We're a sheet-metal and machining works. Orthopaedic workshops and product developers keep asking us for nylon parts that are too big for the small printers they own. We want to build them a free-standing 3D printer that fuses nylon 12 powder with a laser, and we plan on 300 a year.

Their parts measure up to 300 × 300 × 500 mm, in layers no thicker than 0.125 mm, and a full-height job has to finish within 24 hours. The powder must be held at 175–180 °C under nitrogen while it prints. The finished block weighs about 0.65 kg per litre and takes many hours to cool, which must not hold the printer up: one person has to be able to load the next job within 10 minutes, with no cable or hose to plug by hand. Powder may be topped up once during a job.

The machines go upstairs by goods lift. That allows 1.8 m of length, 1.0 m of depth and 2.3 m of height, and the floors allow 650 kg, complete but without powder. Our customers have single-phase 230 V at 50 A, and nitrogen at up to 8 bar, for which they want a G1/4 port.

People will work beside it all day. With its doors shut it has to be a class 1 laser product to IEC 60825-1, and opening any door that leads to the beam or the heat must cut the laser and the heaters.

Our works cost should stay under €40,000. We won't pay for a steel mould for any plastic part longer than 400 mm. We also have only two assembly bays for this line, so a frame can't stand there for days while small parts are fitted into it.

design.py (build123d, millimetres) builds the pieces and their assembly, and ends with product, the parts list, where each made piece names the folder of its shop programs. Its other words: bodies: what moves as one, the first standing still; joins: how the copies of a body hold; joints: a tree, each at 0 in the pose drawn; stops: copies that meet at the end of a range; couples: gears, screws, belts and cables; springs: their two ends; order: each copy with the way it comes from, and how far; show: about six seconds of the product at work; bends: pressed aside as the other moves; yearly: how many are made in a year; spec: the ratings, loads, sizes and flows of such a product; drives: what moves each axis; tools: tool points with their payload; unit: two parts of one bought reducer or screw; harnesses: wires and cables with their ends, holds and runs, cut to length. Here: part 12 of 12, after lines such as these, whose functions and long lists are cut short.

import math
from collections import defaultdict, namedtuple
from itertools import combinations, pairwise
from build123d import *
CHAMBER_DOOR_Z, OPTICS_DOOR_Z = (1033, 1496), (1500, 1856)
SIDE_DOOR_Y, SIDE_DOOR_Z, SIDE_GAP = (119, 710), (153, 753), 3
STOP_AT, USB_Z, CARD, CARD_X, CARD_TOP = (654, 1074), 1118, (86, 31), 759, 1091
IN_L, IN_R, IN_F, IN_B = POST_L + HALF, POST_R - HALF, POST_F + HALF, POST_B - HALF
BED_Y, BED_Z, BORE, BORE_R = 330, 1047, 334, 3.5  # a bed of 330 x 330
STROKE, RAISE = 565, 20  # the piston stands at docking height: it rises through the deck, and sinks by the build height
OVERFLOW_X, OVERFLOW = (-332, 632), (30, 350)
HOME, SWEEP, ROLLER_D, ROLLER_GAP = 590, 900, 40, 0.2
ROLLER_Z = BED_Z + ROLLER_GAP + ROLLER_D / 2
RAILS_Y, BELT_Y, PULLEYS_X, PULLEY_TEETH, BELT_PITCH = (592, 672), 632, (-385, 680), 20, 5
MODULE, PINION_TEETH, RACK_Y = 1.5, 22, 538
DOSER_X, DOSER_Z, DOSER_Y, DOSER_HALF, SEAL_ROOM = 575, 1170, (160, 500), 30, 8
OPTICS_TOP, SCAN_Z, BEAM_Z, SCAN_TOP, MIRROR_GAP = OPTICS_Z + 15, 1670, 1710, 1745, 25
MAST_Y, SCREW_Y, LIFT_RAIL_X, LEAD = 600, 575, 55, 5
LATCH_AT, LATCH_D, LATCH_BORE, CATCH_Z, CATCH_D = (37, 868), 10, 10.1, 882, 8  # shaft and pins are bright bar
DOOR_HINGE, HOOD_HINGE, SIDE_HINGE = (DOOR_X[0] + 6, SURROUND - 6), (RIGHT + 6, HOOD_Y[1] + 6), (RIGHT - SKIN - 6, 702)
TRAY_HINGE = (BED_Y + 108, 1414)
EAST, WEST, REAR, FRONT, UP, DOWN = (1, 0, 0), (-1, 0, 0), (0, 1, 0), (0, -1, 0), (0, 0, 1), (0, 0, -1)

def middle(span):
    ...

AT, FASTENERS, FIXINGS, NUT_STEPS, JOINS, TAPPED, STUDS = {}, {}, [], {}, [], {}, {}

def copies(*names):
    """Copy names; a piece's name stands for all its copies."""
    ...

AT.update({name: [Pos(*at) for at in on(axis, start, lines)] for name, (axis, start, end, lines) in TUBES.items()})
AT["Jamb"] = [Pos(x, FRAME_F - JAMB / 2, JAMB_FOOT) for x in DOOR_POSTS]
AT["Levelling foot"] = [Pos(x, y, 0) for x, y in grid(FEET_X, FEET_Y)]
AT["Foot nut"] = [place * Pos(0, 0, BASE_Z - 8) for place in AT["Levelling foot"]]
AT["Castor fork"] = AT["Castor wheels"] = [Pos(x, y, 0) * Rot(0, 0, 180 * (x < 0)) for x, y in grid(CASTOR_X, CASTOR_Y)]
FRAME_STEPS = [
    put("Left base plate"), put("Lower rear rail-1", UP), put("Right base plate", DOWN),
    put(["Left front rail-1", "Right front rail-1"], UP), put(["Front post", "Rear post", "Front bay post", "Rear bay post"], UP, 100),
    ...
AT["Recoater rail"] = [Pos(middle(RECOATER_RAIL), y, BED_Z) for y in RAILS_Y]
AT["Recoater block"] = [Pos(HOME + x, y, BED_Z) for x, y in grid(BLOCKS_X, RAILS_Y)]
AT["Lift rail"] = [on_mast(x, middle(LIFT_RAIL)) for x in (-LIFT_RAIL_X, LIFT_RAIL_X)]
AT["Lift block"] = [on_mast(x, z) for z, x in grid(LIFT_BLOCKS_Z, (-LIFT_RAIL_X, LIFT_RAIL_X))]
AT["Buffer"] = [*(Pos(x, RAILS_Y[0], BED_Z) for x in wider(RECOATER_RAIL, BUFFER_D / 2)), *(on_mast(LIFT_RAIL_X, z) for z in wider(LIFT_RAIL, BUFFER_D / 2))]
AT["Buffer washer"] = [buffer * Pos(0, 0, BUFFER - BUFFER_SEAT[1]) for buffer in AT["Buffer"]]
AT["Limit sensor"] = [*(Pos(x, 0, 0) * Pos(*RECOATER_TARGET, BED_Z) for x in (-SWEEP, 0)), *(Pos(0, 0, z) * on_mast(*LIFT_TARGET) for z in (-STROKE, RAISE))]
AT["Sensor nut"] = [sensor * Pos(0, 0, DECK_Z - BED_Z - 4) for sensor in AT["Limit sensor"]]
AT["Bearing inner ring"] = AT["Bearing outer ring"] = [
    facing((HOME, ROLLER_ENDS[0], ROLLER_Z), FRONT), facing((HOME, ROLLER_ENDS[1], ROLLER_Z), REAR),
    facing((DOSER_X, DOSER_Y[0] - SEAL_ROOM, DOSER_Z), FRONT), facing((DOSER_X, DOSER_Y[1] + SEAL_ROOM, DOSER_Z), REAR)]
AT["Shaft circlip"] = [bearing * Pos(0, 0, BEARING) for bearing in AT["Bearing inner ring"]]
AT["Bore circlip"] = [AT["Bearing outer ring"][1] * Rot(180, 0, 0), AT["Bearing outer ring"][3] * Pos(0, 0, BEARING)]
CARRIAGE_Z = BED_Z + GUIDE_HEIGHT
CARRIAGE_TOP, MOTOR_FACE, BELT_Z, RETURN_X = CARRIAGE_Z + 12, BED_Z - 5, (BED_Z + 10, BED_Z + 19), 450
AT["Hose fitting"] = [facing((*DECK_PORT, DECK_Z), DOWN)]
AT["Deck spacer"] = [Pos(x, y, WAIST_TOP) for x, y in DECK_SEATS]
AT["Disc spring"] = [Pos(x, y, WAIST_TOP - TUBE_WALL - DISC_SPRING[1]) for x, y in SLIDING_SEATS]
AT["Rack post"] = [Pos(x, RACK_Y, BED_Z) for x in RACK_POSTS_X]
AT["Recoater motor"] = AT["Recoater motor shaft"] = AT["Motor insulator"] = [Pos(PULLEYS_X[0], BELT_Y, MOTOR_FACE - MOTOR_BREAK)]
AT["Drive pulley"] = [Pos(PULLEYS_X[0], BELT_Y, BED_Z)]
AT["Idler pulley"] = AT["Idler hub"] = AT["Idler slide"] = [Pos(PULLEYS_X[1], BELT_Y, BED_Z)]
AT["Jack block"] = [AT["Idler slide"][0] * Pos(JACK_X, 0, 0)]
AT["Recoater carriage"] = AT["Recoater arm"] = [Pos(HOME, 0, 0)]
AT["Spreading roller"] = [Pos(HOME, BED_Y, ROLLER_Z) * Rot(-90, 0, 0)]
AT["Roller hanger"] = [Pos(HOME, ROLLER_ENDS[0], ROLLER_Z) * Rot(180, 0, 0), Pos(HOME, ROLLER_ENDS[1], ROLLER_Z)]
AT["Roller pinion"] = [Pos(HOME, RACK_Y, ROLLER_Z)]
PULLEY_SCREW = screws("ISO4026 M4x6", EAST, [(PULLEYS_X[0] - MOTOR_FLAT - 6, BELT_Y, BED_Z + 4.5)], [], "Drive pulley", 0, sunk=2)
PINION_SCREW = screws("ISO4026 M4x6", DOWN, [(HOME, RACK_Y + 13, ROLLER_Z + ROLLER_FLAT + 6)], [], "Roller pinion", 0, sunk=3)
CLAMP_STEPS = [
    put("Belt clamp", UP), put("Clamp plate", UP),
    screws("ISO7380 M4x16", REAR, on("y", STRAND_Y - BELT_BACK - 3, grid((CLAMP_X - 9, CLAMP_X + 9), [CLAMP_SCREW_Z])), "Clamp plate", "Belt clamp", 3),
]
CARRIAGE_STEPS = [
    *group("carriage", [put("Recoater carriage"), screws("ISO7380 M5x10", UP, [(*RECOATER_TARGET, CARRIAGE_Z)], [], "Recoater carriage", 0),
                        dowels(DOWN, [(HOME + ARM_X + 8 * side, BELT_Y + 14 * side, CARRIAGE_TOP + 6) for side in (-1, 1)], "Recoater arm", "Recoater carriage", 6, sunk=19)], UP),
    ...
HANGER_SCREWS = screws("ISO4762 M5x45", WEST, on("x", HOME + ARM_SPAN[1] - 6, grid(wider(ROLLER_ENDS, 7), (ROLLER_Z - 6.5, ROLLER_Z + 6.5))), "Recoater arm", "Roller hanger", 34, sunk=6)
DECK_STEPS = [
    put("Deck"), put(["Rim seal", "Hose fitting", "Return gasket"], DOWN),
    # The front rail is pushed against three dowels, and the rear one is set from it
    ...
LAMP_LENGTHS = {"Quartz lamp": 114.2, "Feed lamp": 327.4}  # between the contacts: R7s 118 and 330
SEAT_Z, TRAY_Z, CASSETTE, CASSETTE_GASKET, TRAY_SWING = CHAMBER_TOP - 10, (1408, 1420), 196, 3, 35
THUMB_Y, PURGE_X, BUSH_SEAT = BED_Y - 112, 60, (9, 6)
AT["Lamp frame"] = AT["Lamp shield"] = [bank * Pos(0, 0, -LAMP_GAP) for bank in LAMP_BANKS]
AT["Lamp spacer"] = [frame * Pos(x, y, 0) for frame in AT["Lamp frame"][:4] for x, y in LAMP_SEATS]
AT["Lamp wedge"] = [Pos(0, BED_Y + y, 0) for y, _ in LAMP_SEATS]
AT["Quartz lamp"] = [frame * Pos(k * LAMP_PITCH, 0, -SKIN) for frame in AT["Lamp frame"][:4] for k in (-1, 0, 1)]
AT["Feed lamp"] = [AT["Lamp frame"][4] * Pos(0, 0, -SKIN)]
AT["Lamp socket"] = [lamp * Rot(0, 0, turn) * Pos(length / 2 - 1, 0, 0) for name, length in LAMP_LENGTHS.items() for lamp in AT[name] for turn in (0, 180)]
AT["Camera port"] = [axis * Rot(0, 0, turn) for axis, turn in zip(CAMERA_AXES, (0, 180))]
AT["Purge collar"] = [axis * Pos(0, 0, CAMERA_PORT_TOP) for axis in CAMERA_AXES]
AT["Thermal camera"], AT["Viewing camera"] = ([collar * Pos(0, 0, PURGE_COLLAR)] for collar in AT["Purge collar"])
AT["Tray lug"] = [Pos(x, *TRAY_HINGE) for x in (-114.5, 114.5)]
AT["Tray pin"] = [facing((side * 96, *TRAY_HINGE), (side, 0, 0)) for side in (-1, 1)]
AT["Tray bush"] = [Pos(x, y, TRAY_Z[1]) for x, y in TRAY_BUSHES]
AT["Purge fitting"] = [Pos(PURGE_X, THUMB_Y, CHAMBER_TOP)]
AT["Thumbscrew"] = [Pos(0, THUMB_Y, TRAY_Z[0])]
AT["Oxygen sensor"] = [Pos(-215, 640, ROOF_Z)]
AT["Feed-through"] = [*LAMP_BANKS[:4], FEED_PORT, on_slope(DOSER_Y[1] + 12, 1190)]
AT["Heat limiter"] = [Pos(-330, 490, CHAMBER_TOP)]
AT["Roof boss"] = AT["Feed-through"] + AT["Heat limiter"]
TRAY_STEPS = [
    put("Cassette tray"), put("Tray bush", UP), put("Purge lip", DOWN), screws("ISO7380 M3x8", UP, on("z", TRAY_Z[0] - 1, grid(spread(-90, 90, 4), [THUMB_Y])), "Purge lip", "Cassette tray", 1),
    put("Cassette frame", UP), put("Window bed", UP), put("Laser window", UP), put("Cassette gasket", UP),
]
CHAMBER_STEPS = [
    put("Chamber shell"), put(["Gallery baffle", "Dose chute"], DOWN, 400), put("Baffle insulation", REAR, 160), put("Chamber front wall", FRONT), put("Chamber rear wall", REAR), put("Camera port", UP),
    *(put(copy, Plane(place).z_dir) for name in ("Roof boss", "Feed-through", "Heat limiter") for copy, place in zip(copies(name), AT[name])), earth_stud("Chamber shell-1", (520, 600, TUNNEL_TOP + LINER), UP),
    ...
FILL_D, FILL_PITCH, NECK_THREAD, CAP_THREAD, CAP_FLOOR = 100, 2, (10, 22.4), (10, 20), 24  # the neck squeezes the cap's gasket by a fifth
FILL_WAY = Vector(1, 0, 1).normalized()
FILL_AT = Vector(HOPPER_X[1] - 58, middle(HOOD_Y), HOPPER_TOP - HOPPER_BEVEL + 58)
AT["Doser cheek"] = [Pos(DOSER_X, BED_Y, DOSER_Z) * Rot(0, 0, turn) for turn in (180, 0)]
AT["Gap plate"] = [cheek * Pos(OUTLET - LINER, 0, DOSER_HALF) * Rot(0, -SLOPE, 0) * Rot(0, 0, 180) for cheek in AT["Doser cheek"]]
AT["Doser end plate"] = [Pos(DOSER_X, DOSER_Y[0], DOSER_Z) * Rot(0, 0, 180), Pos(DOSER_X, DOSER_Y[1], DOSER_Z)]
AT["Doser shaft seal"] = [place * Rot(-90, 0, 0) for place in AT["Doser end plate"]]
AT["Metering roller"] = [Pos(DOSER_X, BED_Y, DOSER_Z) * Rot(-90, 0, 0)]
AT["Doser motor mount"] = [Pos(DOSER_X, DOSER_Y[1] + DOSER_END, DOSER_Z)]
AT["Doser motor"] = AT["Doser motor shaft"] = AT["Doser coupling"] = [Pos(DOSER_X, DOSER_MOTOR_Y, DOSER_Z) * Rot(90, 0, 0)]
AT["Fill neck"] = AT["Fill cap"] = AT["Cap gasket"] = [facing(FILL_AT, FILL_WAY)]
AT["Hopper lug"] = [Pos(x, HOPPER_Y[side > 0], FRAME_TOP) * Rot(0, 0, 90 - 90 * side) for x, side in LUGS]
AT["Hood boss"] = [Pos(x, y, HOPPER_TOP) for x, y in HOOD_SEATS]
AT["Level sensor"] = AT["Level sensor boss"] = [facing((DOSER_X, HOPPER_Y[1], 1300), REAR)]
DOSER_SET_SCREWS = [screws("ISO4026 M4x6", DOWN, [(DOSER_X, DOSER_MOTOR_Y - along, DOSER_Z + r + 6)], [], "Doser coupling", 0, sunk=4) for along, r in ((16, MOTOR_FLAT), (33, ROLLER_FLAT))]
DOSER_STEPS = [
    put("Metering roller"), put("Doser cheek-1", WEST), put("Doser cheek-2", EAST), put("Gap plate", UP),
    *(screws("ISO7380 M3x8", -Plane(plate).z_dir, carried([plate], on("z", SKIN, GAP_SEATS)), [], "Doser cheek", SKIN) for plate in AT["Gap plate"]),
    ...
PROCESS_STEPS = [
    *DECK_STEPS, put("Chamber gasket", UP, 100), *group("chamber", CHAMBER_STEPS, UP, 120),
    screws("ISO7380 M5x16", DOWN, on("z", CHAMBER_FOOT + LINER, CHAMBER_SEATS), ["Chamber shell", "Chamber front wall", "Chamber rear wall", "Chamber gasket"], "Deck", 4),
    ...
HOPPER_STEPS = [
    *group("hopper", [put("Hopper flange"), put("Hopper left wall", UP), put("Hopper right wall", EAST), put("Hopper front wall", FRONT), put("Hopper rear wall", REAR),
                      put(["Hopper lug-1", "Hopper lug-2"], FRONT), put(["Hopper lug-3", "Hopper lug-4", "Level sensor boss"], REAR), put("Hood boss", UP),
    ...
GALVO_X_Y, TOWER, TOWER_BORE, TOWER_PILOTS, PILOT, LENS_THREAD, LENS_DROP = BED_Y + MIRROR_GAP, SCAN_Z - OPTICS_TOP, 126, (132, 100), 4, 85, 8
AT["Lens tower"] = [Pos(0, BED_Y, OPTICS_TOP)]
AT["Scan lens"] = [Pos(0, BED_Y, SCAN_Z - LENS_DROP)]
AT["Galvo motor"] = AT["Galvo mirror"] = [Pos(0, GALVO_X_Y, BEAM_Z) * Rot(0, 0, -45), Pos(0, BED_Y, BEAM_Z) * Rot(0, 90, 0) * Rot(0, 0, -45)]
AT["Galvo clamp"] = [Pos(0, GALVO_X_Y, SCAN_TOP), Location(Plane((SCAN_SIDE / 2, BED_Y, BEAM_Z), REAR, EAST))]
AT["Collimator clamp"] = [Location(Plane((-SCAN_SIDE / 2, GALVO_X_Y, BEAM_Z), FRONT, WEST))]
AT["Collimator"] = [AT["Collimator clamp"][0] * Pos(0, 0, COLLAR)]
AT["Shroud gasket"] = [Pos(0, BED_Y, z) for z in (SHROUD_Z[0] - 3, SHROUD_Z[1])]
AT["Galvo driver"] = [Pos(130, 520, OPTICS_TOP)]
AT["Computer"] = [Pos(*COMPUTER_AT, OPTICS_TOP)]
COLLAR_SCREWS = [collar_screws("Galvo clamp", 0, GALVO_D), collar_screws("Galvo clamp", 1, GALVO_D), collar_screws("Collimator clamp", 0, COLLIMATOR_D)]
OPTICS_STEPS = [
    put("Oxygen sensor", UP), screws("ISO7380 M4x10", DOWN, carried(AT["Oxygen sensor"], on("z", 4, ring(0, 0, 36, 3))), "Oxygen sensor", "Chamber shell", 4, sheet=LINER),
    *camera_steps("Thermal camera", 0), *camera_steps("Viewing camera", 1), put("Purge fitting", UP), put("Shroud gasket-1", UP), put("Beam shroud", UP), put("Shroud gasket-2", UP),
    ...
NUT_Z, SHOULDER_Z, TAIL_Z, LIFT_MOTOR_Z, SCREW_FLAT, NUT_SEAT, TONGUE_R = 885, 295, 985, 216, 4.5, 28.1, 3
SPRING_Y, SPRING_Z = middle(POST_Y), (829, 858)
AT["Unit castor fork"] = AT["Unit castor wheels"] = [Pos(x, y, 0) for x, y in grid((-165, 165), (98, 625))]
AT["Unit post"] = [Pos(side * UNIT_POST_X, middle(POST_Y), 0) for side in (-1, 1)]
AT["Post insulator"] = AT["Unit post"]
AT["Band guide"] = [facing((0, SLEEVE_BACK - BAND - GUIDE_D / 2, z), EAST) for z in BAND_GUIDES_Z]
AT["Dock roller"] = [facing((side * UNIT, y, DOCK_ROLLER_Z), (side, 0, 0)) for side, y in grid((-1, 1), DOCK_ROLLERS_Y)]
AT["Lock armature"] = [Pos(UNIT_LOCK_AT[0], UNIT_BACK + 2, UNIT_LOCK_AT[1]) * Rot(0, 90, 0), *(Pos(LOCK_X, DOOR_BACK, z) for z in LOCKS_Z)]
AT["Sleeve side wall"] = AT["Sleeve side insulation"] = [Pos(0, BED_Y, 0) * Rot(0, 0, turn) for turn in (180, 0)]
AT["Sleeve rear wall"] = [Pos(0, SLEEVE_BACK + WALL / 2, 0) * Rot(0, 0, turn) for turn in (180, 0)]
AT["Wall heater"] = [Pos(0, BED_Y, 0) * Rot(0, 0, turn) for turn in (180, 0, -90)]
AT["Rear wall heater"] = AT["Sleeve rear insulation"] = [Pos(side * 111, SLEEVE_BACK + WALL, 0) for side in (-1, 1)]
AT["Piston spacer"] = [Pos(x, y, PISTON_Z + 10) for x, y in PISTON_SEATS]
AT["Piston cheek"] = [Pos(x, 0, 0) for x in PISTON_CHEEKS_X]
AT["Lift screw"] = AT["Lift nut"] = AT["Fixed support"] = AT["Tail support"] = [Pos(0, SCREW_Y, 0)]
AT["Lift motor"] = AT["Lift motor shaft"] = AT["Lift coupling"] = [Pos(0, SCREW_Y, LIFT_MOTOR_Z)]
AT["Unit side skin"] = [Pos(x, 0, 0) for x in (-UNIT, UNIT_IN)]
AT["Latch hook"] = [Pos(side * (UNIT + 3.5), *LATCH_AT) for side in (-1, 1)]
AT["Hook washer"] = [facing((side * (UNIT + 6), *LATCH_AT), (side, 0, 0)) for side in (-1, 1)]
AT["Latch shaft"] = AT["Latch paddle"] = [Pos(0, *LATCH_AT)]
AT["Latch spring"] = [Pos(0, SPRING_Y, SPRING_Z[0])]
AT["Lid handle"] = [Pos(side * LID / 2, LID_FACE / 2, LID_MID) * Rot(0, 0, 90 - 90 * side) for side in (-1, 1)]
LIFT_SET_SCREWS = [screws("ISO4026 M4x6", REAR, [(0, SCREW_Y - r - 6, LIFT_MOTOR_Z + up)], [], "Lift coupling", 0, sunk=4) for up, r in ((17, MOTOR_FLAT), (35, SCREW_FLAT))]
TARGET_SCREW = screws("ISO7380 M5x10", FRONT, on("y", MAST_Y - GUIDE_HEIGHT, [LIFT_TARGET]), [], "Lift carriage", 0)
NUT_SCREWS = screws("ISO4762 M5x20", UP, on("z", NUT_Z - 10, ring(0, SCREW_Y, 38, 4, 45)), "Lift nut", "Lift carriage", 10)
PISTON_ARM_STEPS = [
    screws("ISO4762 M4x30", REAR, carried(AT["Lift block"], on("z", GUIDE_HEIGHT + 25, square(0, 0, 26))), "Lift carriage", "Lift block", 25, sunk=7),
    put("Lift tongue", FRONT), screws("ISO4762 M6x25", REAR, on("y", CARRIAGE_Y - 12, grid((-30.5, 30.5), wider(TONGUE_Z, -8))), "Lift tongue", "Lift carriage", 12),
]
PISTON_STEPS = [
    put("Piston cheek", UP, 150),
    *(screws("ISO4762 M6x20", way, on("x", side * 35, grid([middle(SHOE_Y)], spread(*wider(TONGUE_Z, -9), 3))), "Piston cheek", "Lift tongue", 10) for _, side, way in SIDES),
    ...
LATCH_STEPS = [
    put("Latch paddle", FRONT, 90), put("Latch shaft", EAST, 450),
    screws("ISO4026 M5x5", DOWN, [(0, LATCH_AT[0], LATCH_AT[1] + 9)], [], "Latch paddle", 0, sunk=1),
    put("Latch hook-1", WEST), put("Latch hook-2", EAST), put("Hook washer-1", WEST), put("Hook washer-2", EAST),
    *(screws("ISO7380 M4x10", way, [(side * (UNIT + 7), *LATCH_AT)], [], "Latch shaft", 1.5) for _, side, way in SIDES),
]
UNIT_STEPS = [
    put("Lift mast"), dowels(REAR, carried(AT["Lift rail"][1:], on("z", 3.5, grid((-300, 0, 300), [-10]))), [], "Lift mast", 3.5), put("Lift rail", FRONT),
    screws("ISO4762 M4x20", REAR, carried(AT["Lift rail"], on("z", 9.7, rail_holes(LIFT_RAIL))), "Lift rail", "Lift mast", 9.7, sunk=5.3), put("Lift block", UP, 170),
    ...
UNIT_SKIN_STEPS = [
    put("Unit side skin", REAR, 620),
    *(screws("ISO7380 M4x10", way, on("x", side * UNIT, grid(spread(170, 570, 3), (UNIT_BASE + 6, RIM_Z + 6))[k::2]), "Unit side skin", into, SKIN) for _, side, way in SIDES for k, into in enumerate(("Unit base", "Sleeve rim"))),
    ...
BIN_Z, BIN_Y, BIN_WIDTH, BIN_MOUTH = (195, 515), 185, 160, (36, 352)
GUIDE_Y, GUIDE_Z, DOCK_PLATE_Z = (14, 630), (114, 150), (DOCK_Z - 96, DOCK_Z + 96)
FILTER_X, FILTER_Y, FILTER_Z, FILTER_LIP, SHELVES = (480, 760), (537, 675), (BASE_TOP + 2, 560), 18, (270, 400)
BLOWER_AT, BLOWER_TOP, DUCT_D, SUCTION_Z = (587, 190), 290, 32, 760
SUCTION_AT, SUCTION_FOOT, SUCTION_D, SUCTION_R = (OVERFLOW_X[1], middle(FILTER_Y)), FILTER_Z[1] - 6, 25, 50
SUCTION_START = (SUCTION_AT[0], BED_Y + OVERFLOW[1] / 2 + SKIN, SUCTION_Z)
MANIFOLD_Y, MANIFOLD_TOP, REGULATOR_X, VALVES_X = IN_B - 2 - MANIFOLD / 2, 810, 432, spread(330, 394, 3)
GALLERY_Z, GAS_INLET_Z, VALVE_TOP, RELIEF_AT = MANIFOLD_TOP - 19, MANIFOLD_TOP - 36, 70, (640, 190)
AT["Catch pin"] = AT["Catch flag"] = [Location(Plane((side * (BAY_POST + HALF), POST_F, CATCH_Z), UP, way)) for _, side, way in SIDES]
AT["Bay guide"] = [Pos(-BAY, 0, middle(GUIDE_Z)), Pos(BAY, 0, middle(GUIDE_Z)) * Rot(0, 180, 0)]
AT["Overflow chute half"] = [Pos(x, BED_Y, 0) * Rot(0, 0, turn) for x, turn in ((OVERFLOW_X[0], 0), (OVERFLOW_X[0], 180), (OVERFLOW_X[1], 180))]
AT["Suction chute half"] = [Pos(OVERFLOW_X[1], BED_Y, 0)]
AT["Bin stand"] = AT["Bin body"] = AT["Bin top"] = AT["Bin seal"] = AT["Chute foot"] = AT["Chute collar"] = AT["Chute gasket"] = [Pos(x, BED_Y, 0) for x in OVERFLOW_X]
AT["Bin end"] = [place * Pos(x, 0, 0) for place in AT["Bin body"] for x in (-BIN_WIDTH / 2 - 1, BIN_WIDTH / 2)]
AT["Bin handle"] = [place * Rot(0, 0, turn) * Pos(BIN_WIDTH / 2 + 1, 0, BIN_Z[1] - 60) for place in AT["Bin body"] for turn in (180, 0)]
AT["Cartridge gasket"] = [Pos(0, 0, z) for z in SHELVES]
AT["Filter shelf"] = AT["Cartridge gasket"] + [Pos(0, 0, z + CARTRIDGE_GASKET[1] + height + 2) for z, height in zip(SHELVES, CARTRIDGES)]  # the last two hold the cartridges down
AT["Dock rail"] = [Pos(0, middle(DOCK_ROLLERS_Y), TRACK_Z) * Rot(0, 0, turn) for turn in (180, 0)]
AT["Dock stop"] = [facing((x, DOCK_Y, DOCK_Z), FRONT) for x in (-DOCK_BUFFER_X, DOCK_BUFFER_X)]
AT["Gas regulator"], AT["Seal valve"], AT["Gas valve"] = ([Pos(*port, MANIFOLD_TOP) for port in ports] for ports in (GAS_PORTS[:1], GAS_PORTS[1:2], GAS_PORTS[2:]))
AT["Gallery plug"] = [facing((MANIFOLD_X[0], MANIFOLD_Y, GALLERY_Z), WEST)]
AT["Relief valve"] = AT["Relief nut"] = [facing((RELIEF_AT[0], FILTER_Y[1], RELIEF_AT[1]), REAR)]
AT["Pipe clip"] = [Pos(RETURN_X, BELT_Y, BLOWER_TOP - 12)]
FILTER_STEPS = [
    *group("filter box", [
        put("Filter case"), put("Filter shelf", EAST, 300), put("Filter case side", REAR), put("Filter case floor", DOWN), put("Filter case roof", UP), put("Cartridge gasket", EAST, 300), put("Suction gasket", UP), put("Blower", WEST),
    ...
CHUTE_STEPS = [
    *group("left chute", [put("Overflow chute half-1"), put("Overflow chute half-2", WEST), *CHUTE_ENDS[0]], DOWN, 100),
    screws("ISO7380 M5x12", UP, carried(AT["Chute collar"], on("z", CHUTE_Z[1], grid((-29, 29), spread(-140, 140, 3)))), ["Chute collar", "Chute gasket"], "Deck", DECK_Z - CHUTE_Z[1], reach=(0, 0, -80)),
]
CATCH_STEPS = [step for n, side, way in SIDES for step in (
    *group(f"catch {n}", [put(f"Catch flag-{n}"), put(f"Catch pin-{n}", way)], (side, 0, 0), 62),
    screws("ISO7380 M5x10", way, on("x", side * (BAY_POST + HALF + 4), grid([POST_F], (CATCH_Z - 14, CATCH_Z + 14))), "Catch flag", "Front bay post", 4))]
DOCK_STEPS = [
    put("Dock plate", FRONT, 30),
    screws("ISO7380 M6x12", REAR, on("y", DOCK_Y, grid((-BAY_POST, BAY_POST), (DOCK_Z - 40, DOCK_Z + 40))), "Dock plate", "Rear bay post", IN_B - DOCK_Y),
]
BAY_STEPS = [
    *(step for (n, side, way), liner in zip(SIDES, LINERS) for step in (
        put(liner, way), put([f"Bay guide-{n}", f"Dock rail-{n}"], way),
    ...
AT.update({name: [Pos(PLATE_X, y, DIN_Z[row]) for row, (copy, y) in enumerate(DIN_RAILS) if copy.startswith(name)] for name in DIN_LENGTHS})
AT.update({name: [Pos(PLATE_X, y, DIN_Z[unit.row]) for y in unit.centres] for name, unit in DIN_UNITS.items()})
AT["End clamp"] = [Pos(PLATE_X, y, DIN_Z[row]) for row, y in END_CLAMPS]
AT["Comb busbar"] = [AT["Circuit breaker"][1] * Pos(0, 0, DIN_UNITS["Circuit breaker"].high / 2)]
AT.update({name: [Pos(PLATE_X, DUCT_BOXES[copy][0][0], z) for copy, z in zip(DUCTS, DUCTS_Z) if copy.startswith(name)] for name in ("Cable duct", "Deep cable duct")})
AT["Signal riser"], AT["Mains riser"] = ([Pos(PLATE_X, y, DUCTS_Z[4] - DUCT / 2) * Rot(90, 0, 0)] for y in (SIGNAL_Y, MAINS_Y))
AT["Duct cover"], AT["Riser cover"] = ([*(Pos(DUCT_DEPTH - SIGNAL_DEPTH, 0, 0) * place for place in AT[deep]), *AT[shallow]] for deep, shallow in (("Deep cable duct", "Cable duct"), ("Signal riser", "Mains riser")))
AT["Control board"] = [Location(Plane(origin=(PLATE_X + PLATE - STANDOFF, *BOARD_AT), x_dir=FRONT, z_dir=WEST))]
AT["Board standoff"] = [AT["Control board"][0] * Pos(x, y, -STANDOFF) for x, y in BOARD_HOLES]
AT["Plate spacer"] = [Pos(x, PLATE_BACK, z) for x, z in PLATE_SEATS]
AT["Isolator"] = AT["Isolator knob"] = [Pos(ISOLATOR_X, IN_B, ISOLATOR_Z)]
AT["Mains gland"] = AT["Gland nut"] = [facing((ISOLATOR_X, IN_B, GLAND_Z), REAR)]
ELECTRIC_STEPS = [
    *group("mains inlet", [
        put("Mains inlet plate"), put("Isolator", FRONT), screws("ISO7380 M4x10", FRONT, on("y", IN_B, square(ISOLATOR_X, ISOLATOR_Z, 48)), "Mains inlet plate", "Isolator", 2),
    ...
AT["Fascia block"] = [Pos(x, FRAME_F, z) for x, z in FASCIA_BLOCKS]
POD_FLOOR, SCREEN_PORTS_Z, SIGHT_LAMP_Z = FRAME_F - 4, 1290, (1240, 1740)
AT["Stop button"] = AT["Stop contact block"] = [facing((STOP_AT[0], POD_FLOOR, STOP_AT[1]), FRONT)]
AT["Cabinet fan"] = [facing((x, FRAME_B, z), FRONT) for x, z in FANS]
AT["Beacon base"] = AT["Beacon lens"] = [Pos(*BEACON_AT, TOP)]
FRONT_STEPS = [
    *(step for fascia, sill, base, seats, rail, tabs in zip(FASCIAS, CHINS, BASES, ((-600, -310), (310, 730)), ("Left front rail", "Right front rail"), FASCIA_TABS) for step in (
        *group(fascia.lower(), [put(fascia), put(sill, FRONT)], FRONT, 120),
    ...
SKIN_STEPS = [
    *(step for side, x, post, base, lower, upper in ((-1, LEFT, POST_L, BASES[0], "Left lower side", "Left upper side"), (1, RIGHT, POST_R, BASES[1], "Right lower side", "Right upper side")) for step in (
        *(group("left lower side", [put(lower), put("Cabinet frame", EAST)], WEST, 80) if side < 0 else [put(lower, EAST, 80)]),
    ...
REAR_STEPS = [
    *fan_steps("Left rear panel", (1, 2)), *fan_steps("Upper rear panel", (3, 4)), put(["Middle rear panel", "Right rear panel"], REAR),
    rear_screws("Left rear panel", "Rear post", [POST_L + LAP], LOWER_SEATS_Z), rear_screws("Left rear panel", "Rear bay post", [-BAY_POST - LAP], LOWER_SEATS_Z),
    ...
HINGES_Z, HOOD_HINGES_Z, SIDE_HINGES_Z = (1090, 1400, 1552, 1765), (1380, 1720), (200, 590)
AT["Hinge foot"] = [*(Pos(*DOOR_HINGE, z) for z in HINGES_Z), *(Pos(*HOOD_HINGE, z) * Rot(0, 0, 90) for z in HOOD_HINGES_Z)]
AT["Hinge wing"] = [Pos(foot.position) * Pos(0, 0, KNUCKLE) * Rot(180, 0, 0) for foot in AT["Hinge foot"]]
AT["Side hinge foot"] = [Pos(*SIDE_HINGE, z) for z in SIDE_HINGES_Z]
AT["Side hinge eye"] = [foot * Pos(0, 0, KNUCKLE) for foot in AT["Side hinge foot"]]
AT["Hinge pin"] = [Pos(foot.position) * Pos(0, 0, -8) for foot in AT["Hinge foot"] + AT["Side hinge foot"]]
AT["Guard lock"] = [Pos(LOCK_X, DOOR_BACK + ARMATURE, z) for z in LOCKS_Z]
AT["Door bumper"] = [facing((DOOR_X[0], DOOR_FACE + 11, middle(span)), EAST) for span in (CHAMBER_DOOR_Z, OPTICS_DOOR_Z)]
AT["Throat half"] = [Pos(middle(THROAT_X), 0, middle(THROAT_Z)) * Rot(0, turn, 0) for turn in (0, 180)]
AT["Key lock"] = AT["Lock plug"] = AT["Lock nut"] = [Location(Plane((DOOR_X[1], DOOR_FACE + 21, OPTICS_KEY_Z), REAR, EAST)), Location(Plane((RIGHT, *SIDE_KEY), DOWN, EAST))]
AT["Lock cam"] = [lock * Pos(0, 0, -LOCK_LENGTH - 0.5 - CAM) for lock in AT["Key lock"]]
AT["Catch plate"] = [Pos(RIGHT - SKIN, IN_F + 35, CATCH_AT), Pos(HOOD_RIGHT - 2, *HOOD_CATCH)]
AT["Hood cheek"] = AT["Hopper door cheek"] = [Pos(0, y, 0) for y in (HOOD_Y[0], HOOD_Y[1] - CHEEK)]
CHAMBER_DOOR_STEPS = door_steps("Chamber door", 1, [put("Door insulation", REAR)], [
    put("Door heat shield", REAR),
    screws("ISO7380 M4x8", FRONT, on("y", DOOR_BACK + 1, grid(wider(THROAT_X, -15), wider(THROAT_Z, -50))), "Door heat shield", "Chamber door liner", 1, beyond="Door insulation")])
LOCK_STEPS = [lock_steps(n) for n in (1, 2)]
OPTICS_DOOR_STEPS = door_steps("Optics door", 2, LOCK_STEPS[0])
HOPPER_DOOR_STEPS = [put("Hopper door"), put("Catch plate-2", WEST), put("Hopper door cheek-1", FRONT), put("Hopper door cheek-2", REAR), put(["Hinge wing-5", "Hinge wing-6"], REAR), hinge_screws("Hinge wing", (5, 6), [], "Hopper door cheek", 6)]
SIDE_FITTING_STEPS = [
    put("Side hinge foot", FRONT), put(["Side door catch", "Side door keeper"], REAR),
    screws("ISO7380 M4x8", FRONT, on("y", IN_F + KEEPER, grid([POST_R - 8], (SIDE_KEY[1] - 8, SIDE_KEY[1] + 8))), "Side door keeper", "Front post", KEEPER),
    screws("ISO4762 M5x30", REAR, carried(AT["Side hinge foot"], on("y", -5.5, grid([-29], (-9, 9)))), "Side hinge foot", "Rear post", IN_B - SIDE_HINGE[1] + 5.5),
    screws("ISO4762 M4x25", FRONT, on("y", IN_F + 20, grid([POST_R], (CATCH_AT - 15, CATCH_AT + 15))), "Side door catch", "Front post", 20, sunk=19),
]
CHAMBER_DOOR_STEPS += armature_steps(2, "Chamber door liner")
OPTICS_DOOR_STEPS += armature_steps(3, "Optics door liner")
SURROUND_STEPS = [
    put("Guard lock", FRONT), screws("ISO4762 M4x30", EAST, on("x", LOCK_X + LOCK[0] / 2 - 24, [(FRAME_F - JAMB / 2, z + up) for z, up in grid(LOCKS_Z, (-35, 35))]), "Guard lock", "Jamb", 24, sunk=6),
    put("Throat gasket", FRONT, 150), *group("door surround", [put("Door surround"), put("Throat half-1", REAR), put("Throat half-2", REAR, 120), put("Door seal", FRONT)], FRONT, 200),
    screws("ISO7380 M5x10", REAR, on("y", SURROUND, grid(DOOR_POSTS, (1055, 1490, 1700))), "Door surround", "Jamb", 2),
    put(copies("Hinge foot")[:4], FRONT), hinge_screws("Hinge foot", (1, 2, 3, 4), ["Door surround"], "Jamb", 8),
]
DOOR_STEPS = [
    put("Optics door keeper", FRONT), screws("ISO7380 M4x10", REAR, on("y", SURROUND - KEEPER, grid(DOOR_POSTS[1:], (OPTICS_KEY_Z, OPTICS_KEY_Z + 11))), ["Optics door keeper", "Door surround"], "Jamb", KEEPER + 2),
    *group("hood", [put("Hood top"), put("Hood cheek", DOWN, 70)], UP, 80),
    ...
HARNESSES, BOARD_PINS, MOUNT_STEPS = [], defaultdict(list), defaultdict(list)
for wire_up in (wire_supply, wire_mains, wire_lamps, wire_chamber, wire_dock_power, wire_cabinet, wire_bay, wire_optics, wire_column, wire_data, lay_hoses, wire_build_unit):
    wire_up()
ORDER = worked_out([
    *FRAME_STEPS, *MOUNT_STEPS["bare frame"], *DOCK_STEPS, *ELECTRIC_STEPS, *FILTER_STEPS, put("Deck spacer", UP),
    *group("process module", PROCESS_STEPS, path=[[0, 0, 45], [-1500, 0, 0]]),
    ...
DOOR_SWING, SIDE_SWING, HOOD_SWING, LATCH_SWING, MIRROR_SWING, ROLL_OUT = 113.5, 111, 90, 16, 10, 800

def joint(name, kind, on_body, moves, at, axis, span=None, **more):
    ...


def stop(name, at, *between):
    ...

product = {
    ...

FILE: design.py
    "joints": [
        joint("recoater", "slide", "frame", "recoater", (HOME, BELT_Y, CARRIAGE_Z), EAST, (-SWEEP, 0)),
        joint("roller", "hinge", "recoater", "roller", (HOME, BED_Y, ROLLER_Z), REAR),
        joint("drive pulley", "hinge", "frame", "drive pulley", (PULLEYS_X[0], BELT_Y, BED_Z), UP),
        joint("idler pulley", "hinge", "frame", "idler pulley", (PULLEYS_X[1], BELT_Y, BED_Z), UP),
        joint("doser", "hinge", "frame", "metering roller", (DOSER_X, BED_Y, DOSER_Z), REAR),
        joint("scan x", "hinge", "frame", "x mirror", (0, GALVO_X_Y, BEAM_Z), UP, (-MIRROR_SWING, MIRROR_SWING)),
        joint("scan y", "hinge", "frame", "y mirror", (0, BED_Y, BEAM_Z), EAST, (-MIRROR_SWING, MIRROR_SWING)),
        joint("build unit", "slide", "frame", "build unit", (0, BED_Y, middle(GUIDE_Z)), FRONT, (0, ROLL_OUT), comes_out=True, after={"piston": -STROKE, "latch": LATCH_SWING}),
        joint("piston", "slide", "build unit", "piston", (0, SCREW_Y, NUT_Z), UP, (-STROKE, RAISE)),
        joint("lift screw", "hinge", "build unit", "lift screw", (0, SCREW_Y, SHOULDER_Z), UP),
        joint("latch", "hinge", "build unit", "latch", (0, *LATCH_AT), WEST, (0, LATCH_SWING)),
        joint("chamber door", "hinge", "frame", "chamber door", (*DOOR_HINGE, middle(CHAMBER_DOOR_Z)), DOWN, (0, DOOR_SWING), lifts_off=True),
        joint("optics door", "hinge", "frame", "optics door", (*DOOR_HINGE, middle(OPTICS_DOOR_Z)), DOWN, (0, DOOR_SWING)),
        joint("optics lock", "hinge", "optics door", "optics lock", AT["Key lock"][0].position, WEST, (0, 90), holds_by=["Key lock-1", "Lock plug-1"]),
        joint("side door", "hinge", "frame", "side door", (*SIDE_HINGE, middle(SIDE_DOOR_Z)), UP, (0, SIDE_SWING), lifts_off=True),
        joint("side lock", "hinge", "side door", "side lock", AT["Key lock"][1].position, WEST, (0, 90), holds_by=["Key lock-2", "Lock plug-2"]),
        joint("hopper door", "hinge", "frame", "hopper door", (*HOOD_HINGE, middle(HOOD_HINGES_Z)), UP, (0, HOOD_SWING), lifts_off=True),
        joint("fill cap", "screw", "frame", "fill cap", FILL_AT, FILL_WAY, (0, 2520), pitch=FILL_PITCH, comes_out=True, after={"hopper door": HOOD_SWING}),
        joint("thumbscrew", "screw", "frame", "thumbscrew", (0, THUMB_Y, SEAT_Z), DOWN, (0, 3600), pitch=0.8, comes_out=True),
        joint("cassette tray", "hinge", "frame", "cassette tray", (0, *TRAY_HINGE), EAST, (0, TRAY_SWING), after={"thumbscrew": 3600}, holds_by=["Thumbscrew-1", "Cassette tray-1"]),
        joint("left bin", "slide", "frame", "left bin", (OVERFLOW_X[0], BED_Y, BIN_Z[0]), EAST, (0, 250), comes_out=True, lifts_off=True, after={"piston": -STROKE, "latch": LATCH_SWING, "build unit": ROLL_OUT}),
        joint("right bin", "slide", "frame", "right bin", (OVERFLOW_X[1], BED_Y, BIN_Z[0]), EAST, (0, 300), comes_out=True, lifts_off=True, after={"side door": SIDE_SWING}),
        joint("card", "slide", "frame", "card", (CARD_X, POD_FLOOR, CARD_TOP), FRONT, (0, 40), loose=True),
    ],
    "stops": [
        stop("recoater", -SWEEP, "Recoater carriage-1", "Buffer-1"), stop("recoater", 0, "Recoater carriage-1", "Buffer-2"),
        stop("piston", -STROKE, "Lift carriage-1", "Buffer-3"), stop("piston", RAISE, "Lift carriage-1", "Buffer-4"),
        stop("build unit", 0, "Unit rear skin-1", "Dock stop-1"),
        *(stop(f"{side} bin", 0, f"Bin top-{n}", f"Chute foot-{n}") for n, side in enumerate(("left", "right"), 1)),
        stop("latch", 0, "Latch paddle-1", "Unit front panel-1"), stop("latch", LATCH_SWING, "Latch paddle-1", "Unit front panel-1"),
        stop("chamber door", 0, "Lock armature-2", "Guard lock-1"), stop("chamber door", DOOR_SWING, "Door bumper-1", "Left upper fascia-1"),
        stop("optics door", 0, "Lock armature-3", "Guard lock-2"), stop("optics door", DOOR_SWING, "Door bumper-2", "Left upper fascia-1"),
        stop("side door", 0, "Catch plate-1", "Side door catch-1"), stop("side door", SIDE_SWING, "Side door-1", "Right lower side-1"),
        stop("hopper door", 0, "Catch plate-2", "Hopper door catch-1"), stop("hopper door", HOOD_SWING, "Hinge wing-5", "Right upper side-1"),
        stop("cassette tray", 0, "Tray bush-1", "Cassette seat-1"), stop("cassette tray", TRAY_SWING, "Cassette tray-1", "Cassette seat-1"),
    ],
    "couples": [
        {"follows": "lift screw", "drive": "piston", "ratio": -360 / LEAD, "between": ["Lift screw-1", "Lift nut-1"], "unit": True},
        {"follows": "roller", "drive": "recoater", "ratio": -360 / (math.pi * MODULE * PINION_TEETH), "between": ["Roller pinion-1", "Roller rack-1"], "unit": True},
        {"follows": "drive pulley", "drive": "recoater", "ratio": 360 / (PULLEY_TEETH * BELT_PITCH), "between": ["Drive pulley-1", "Belt clamp-1"], "belt": "Recoater belt-1"},
        {"follows": "idler pulley", "drive": "drive pulley", "between": ["Idler pulley-1", "Drive pulley-1"], "belt": "Recoater belt-1"},
    ],
    "bends": [["Sealing band-1", copy] for copy in copies("Lift tongue", "Band guide", "Piston carrier", "Piston seal", "Piston plate")],
    "springs": [{"copy": "Latch spring-1", "from": ["build unit", [0, SPRING_Y, SPRING_Z[0]]], "to": ["latch", [0, SPRING_Y, SPRING_Z[1]]]}],
    "drives": [
        # 0.8 N m running and 1.2 N m holding, on a pulley of 15.9 pitch radius
        {"joint": "recoater", "by": ["Recoater motor-1", "Recoater motor shaft-1"], "rated": 50, "peak": 75, "speed": 300, "brake": False},
        # 1.2 N m running and 1.9 N m holding, on a ball screw of 5 lead at 90 %
        {"joint": "piston", "by": ["Lift motor-1", "Lift motor shaft-1"], "rated": 1350, "peak": 2100, "speed": 15, "brake": True},
        {"joint": "doser", "by": ["Doser motor-1", "Doser motor shaft-1"], "rated": 3, "peak": 5, "speed": 120, "brake": False},
        {"joint": "scan x", "by": ["Galvo motor-1", "Galvo mirror-1"], "rated": 0.04, "peak": 0.2, "speed": 600, "brake": False},
        {"joint": "scan y", "by": ["Galvo motor-2", "Galvo mirror-2"], "rated": 0.04, "peak": 0.2, "speed": 600, "brake": False},
    ],
    # Supplies, from 230 V 50 A by gland, isolator and filter (Supply cable, Isolator link); all but the first breaker lie behind both contactors (Mains feed, Mains branches):
    #   230 V 28 A, four breakers and six heater relays: 12 bed lamps, feed lamp and chute mat (Lamps, Lamp banks, Chute lead); two wall zones and piston mat (Dock power, Unit power, Unit heaters)
    #   48 V 20 A, laser supply and second fuse block (DC feeds): laser, 15 A (Optics); three stepper drives, 4 A each (DC branches), for recoater (Bay), piston (Bay, Unit drive) and doser (Optics)
    #   24 V 20 A, logic supply and first fuse block: computer and galvo driver, 4 A each (Optics); safety relay, 2 A, and control board, 7.5 A (DC branches)
    #   24 V by the board's fuses: 4 A for blower, valves and lower fans (Bay); 3 A for brake and unit lock (Bay), upper fans, oxygen sensor and beacon (Optics), locks, screen and sight lamp (Column); 1 A for sensors and relays
    # Safety relay, which drops both contactors (Relay control): stop button (Column); two channels through both guard locks; two through the side door's catch and the docked unit, the first also through the heat limiter
    #   The first channel of each is joined up on the board; the second runs straight to the relay (Column, Bay). The hopper door's switch stops the doser alone, so that powder can be added during a build
    # Earth: frame, chamber and hopper (Frame bond, Lamps); the lamp frames by their stand-offs and wedges; by the dock's leading contact, the unit's mast (Unit bond), sleeve and piston mat (Unit heaters). Every breaker trips at 30 mA to earth
    # Control board: limit sensors and thermistors (Bay), level and oxygen sensors (Optics). Computer: board, cameras, laser, galvo driver, network, screen, card reader and front socket
    "harnesses": [harness.laid() for harness in HARNESSES],
    "tools": [{"on": "Piston plate-1", "at": [0, BED_Y, BED_Z - RAISE], "payload_kg": 40}],
    "order": ORDER,
    "show": [
        {"move": {"chamber door": 105, "optics door": 105}, "seconds": 1},
        {"move": {"doser": 90, "piston": RAISE}, "seconds": 0.5},
        {"move": {"recoater": -SWEEP}, "seconds": 1.5},
        {"move": {"recoater": 0}, "seconds": 1},
        {"move": {"scan x": MIRROR_SWING, "scan y": -MIRROR_SWING}, "seconds": 0.3},
        {"move": {"scan x": -MIRROR_SWING, "scan y": MIRROR_SWING}, "seconds": 0.3},
        {"move": {"piston": -STROKE, "latch": LATCH_SWING}, "seconds": 1.2},
        {"move": {"build unit": 700}, "seconds": 1.2},
    ],

    "spec": {
        "size": [1570, 830, None],
        "grams": 640000,
        "volts": 230, "watts": 7500,
        "work": [{"drive": "piston", "by": "motor", "out": "piston", "travel": STROKE + RAISE, "newtons": 650, "rated": 1350},  # a full build, and the drag of felt and cake
                 {"drive": "recoater", "by": "motor", "out": "recoater", "travel": SWEEP, "newtons": 20, "rated": 50}],
        "loads": [{"on": "Piston plate-1", "newtons": 400, "way": list(DOWN), "at": [0, BED_Y, BED_Z - RAISE]}, {"in": "Gas manifold-1", "bar": 8}],
        "hot": {**dict.fromkeys(copies("Piston heater", "Wall heater", "Rear wall heater", "Chute heater"), 180), **dict.fromkeys(copies(*LAMP_LENGTHS), 600)},
        "flows": [{"of": "nitrogen", "bar": 8, "in": [REGULATOR_X, IN_B - 6, GAS_INLET_Z], "out": [REGULATOR_X, MANIFOLD_Y, GALLERY_Z - 9], "bore": 4},
                  {"of": "nitrogen", "bar": 0.02, "in": [RETURN_X, BELT_Y, BLOWER_TOP], "out": [RETURN_X, BELT_Y, BED_Z - 3], "bore": 25},
                  {"of": "nitrogen", "bar": 0.02, "in": [SUCTION_AT[0], SUCTION_START[1] + 3, SUCTION_Z], "out": [*SUCTION_AT, FILTER_Z[1] - 1], "bore": 20}],
        "mates": [["Gas manifold-1", "G1/4 port", [REGULATOR_X, IN_B - 2, GAS_INLET_Z], [0, 1, 0]]],
    },
}
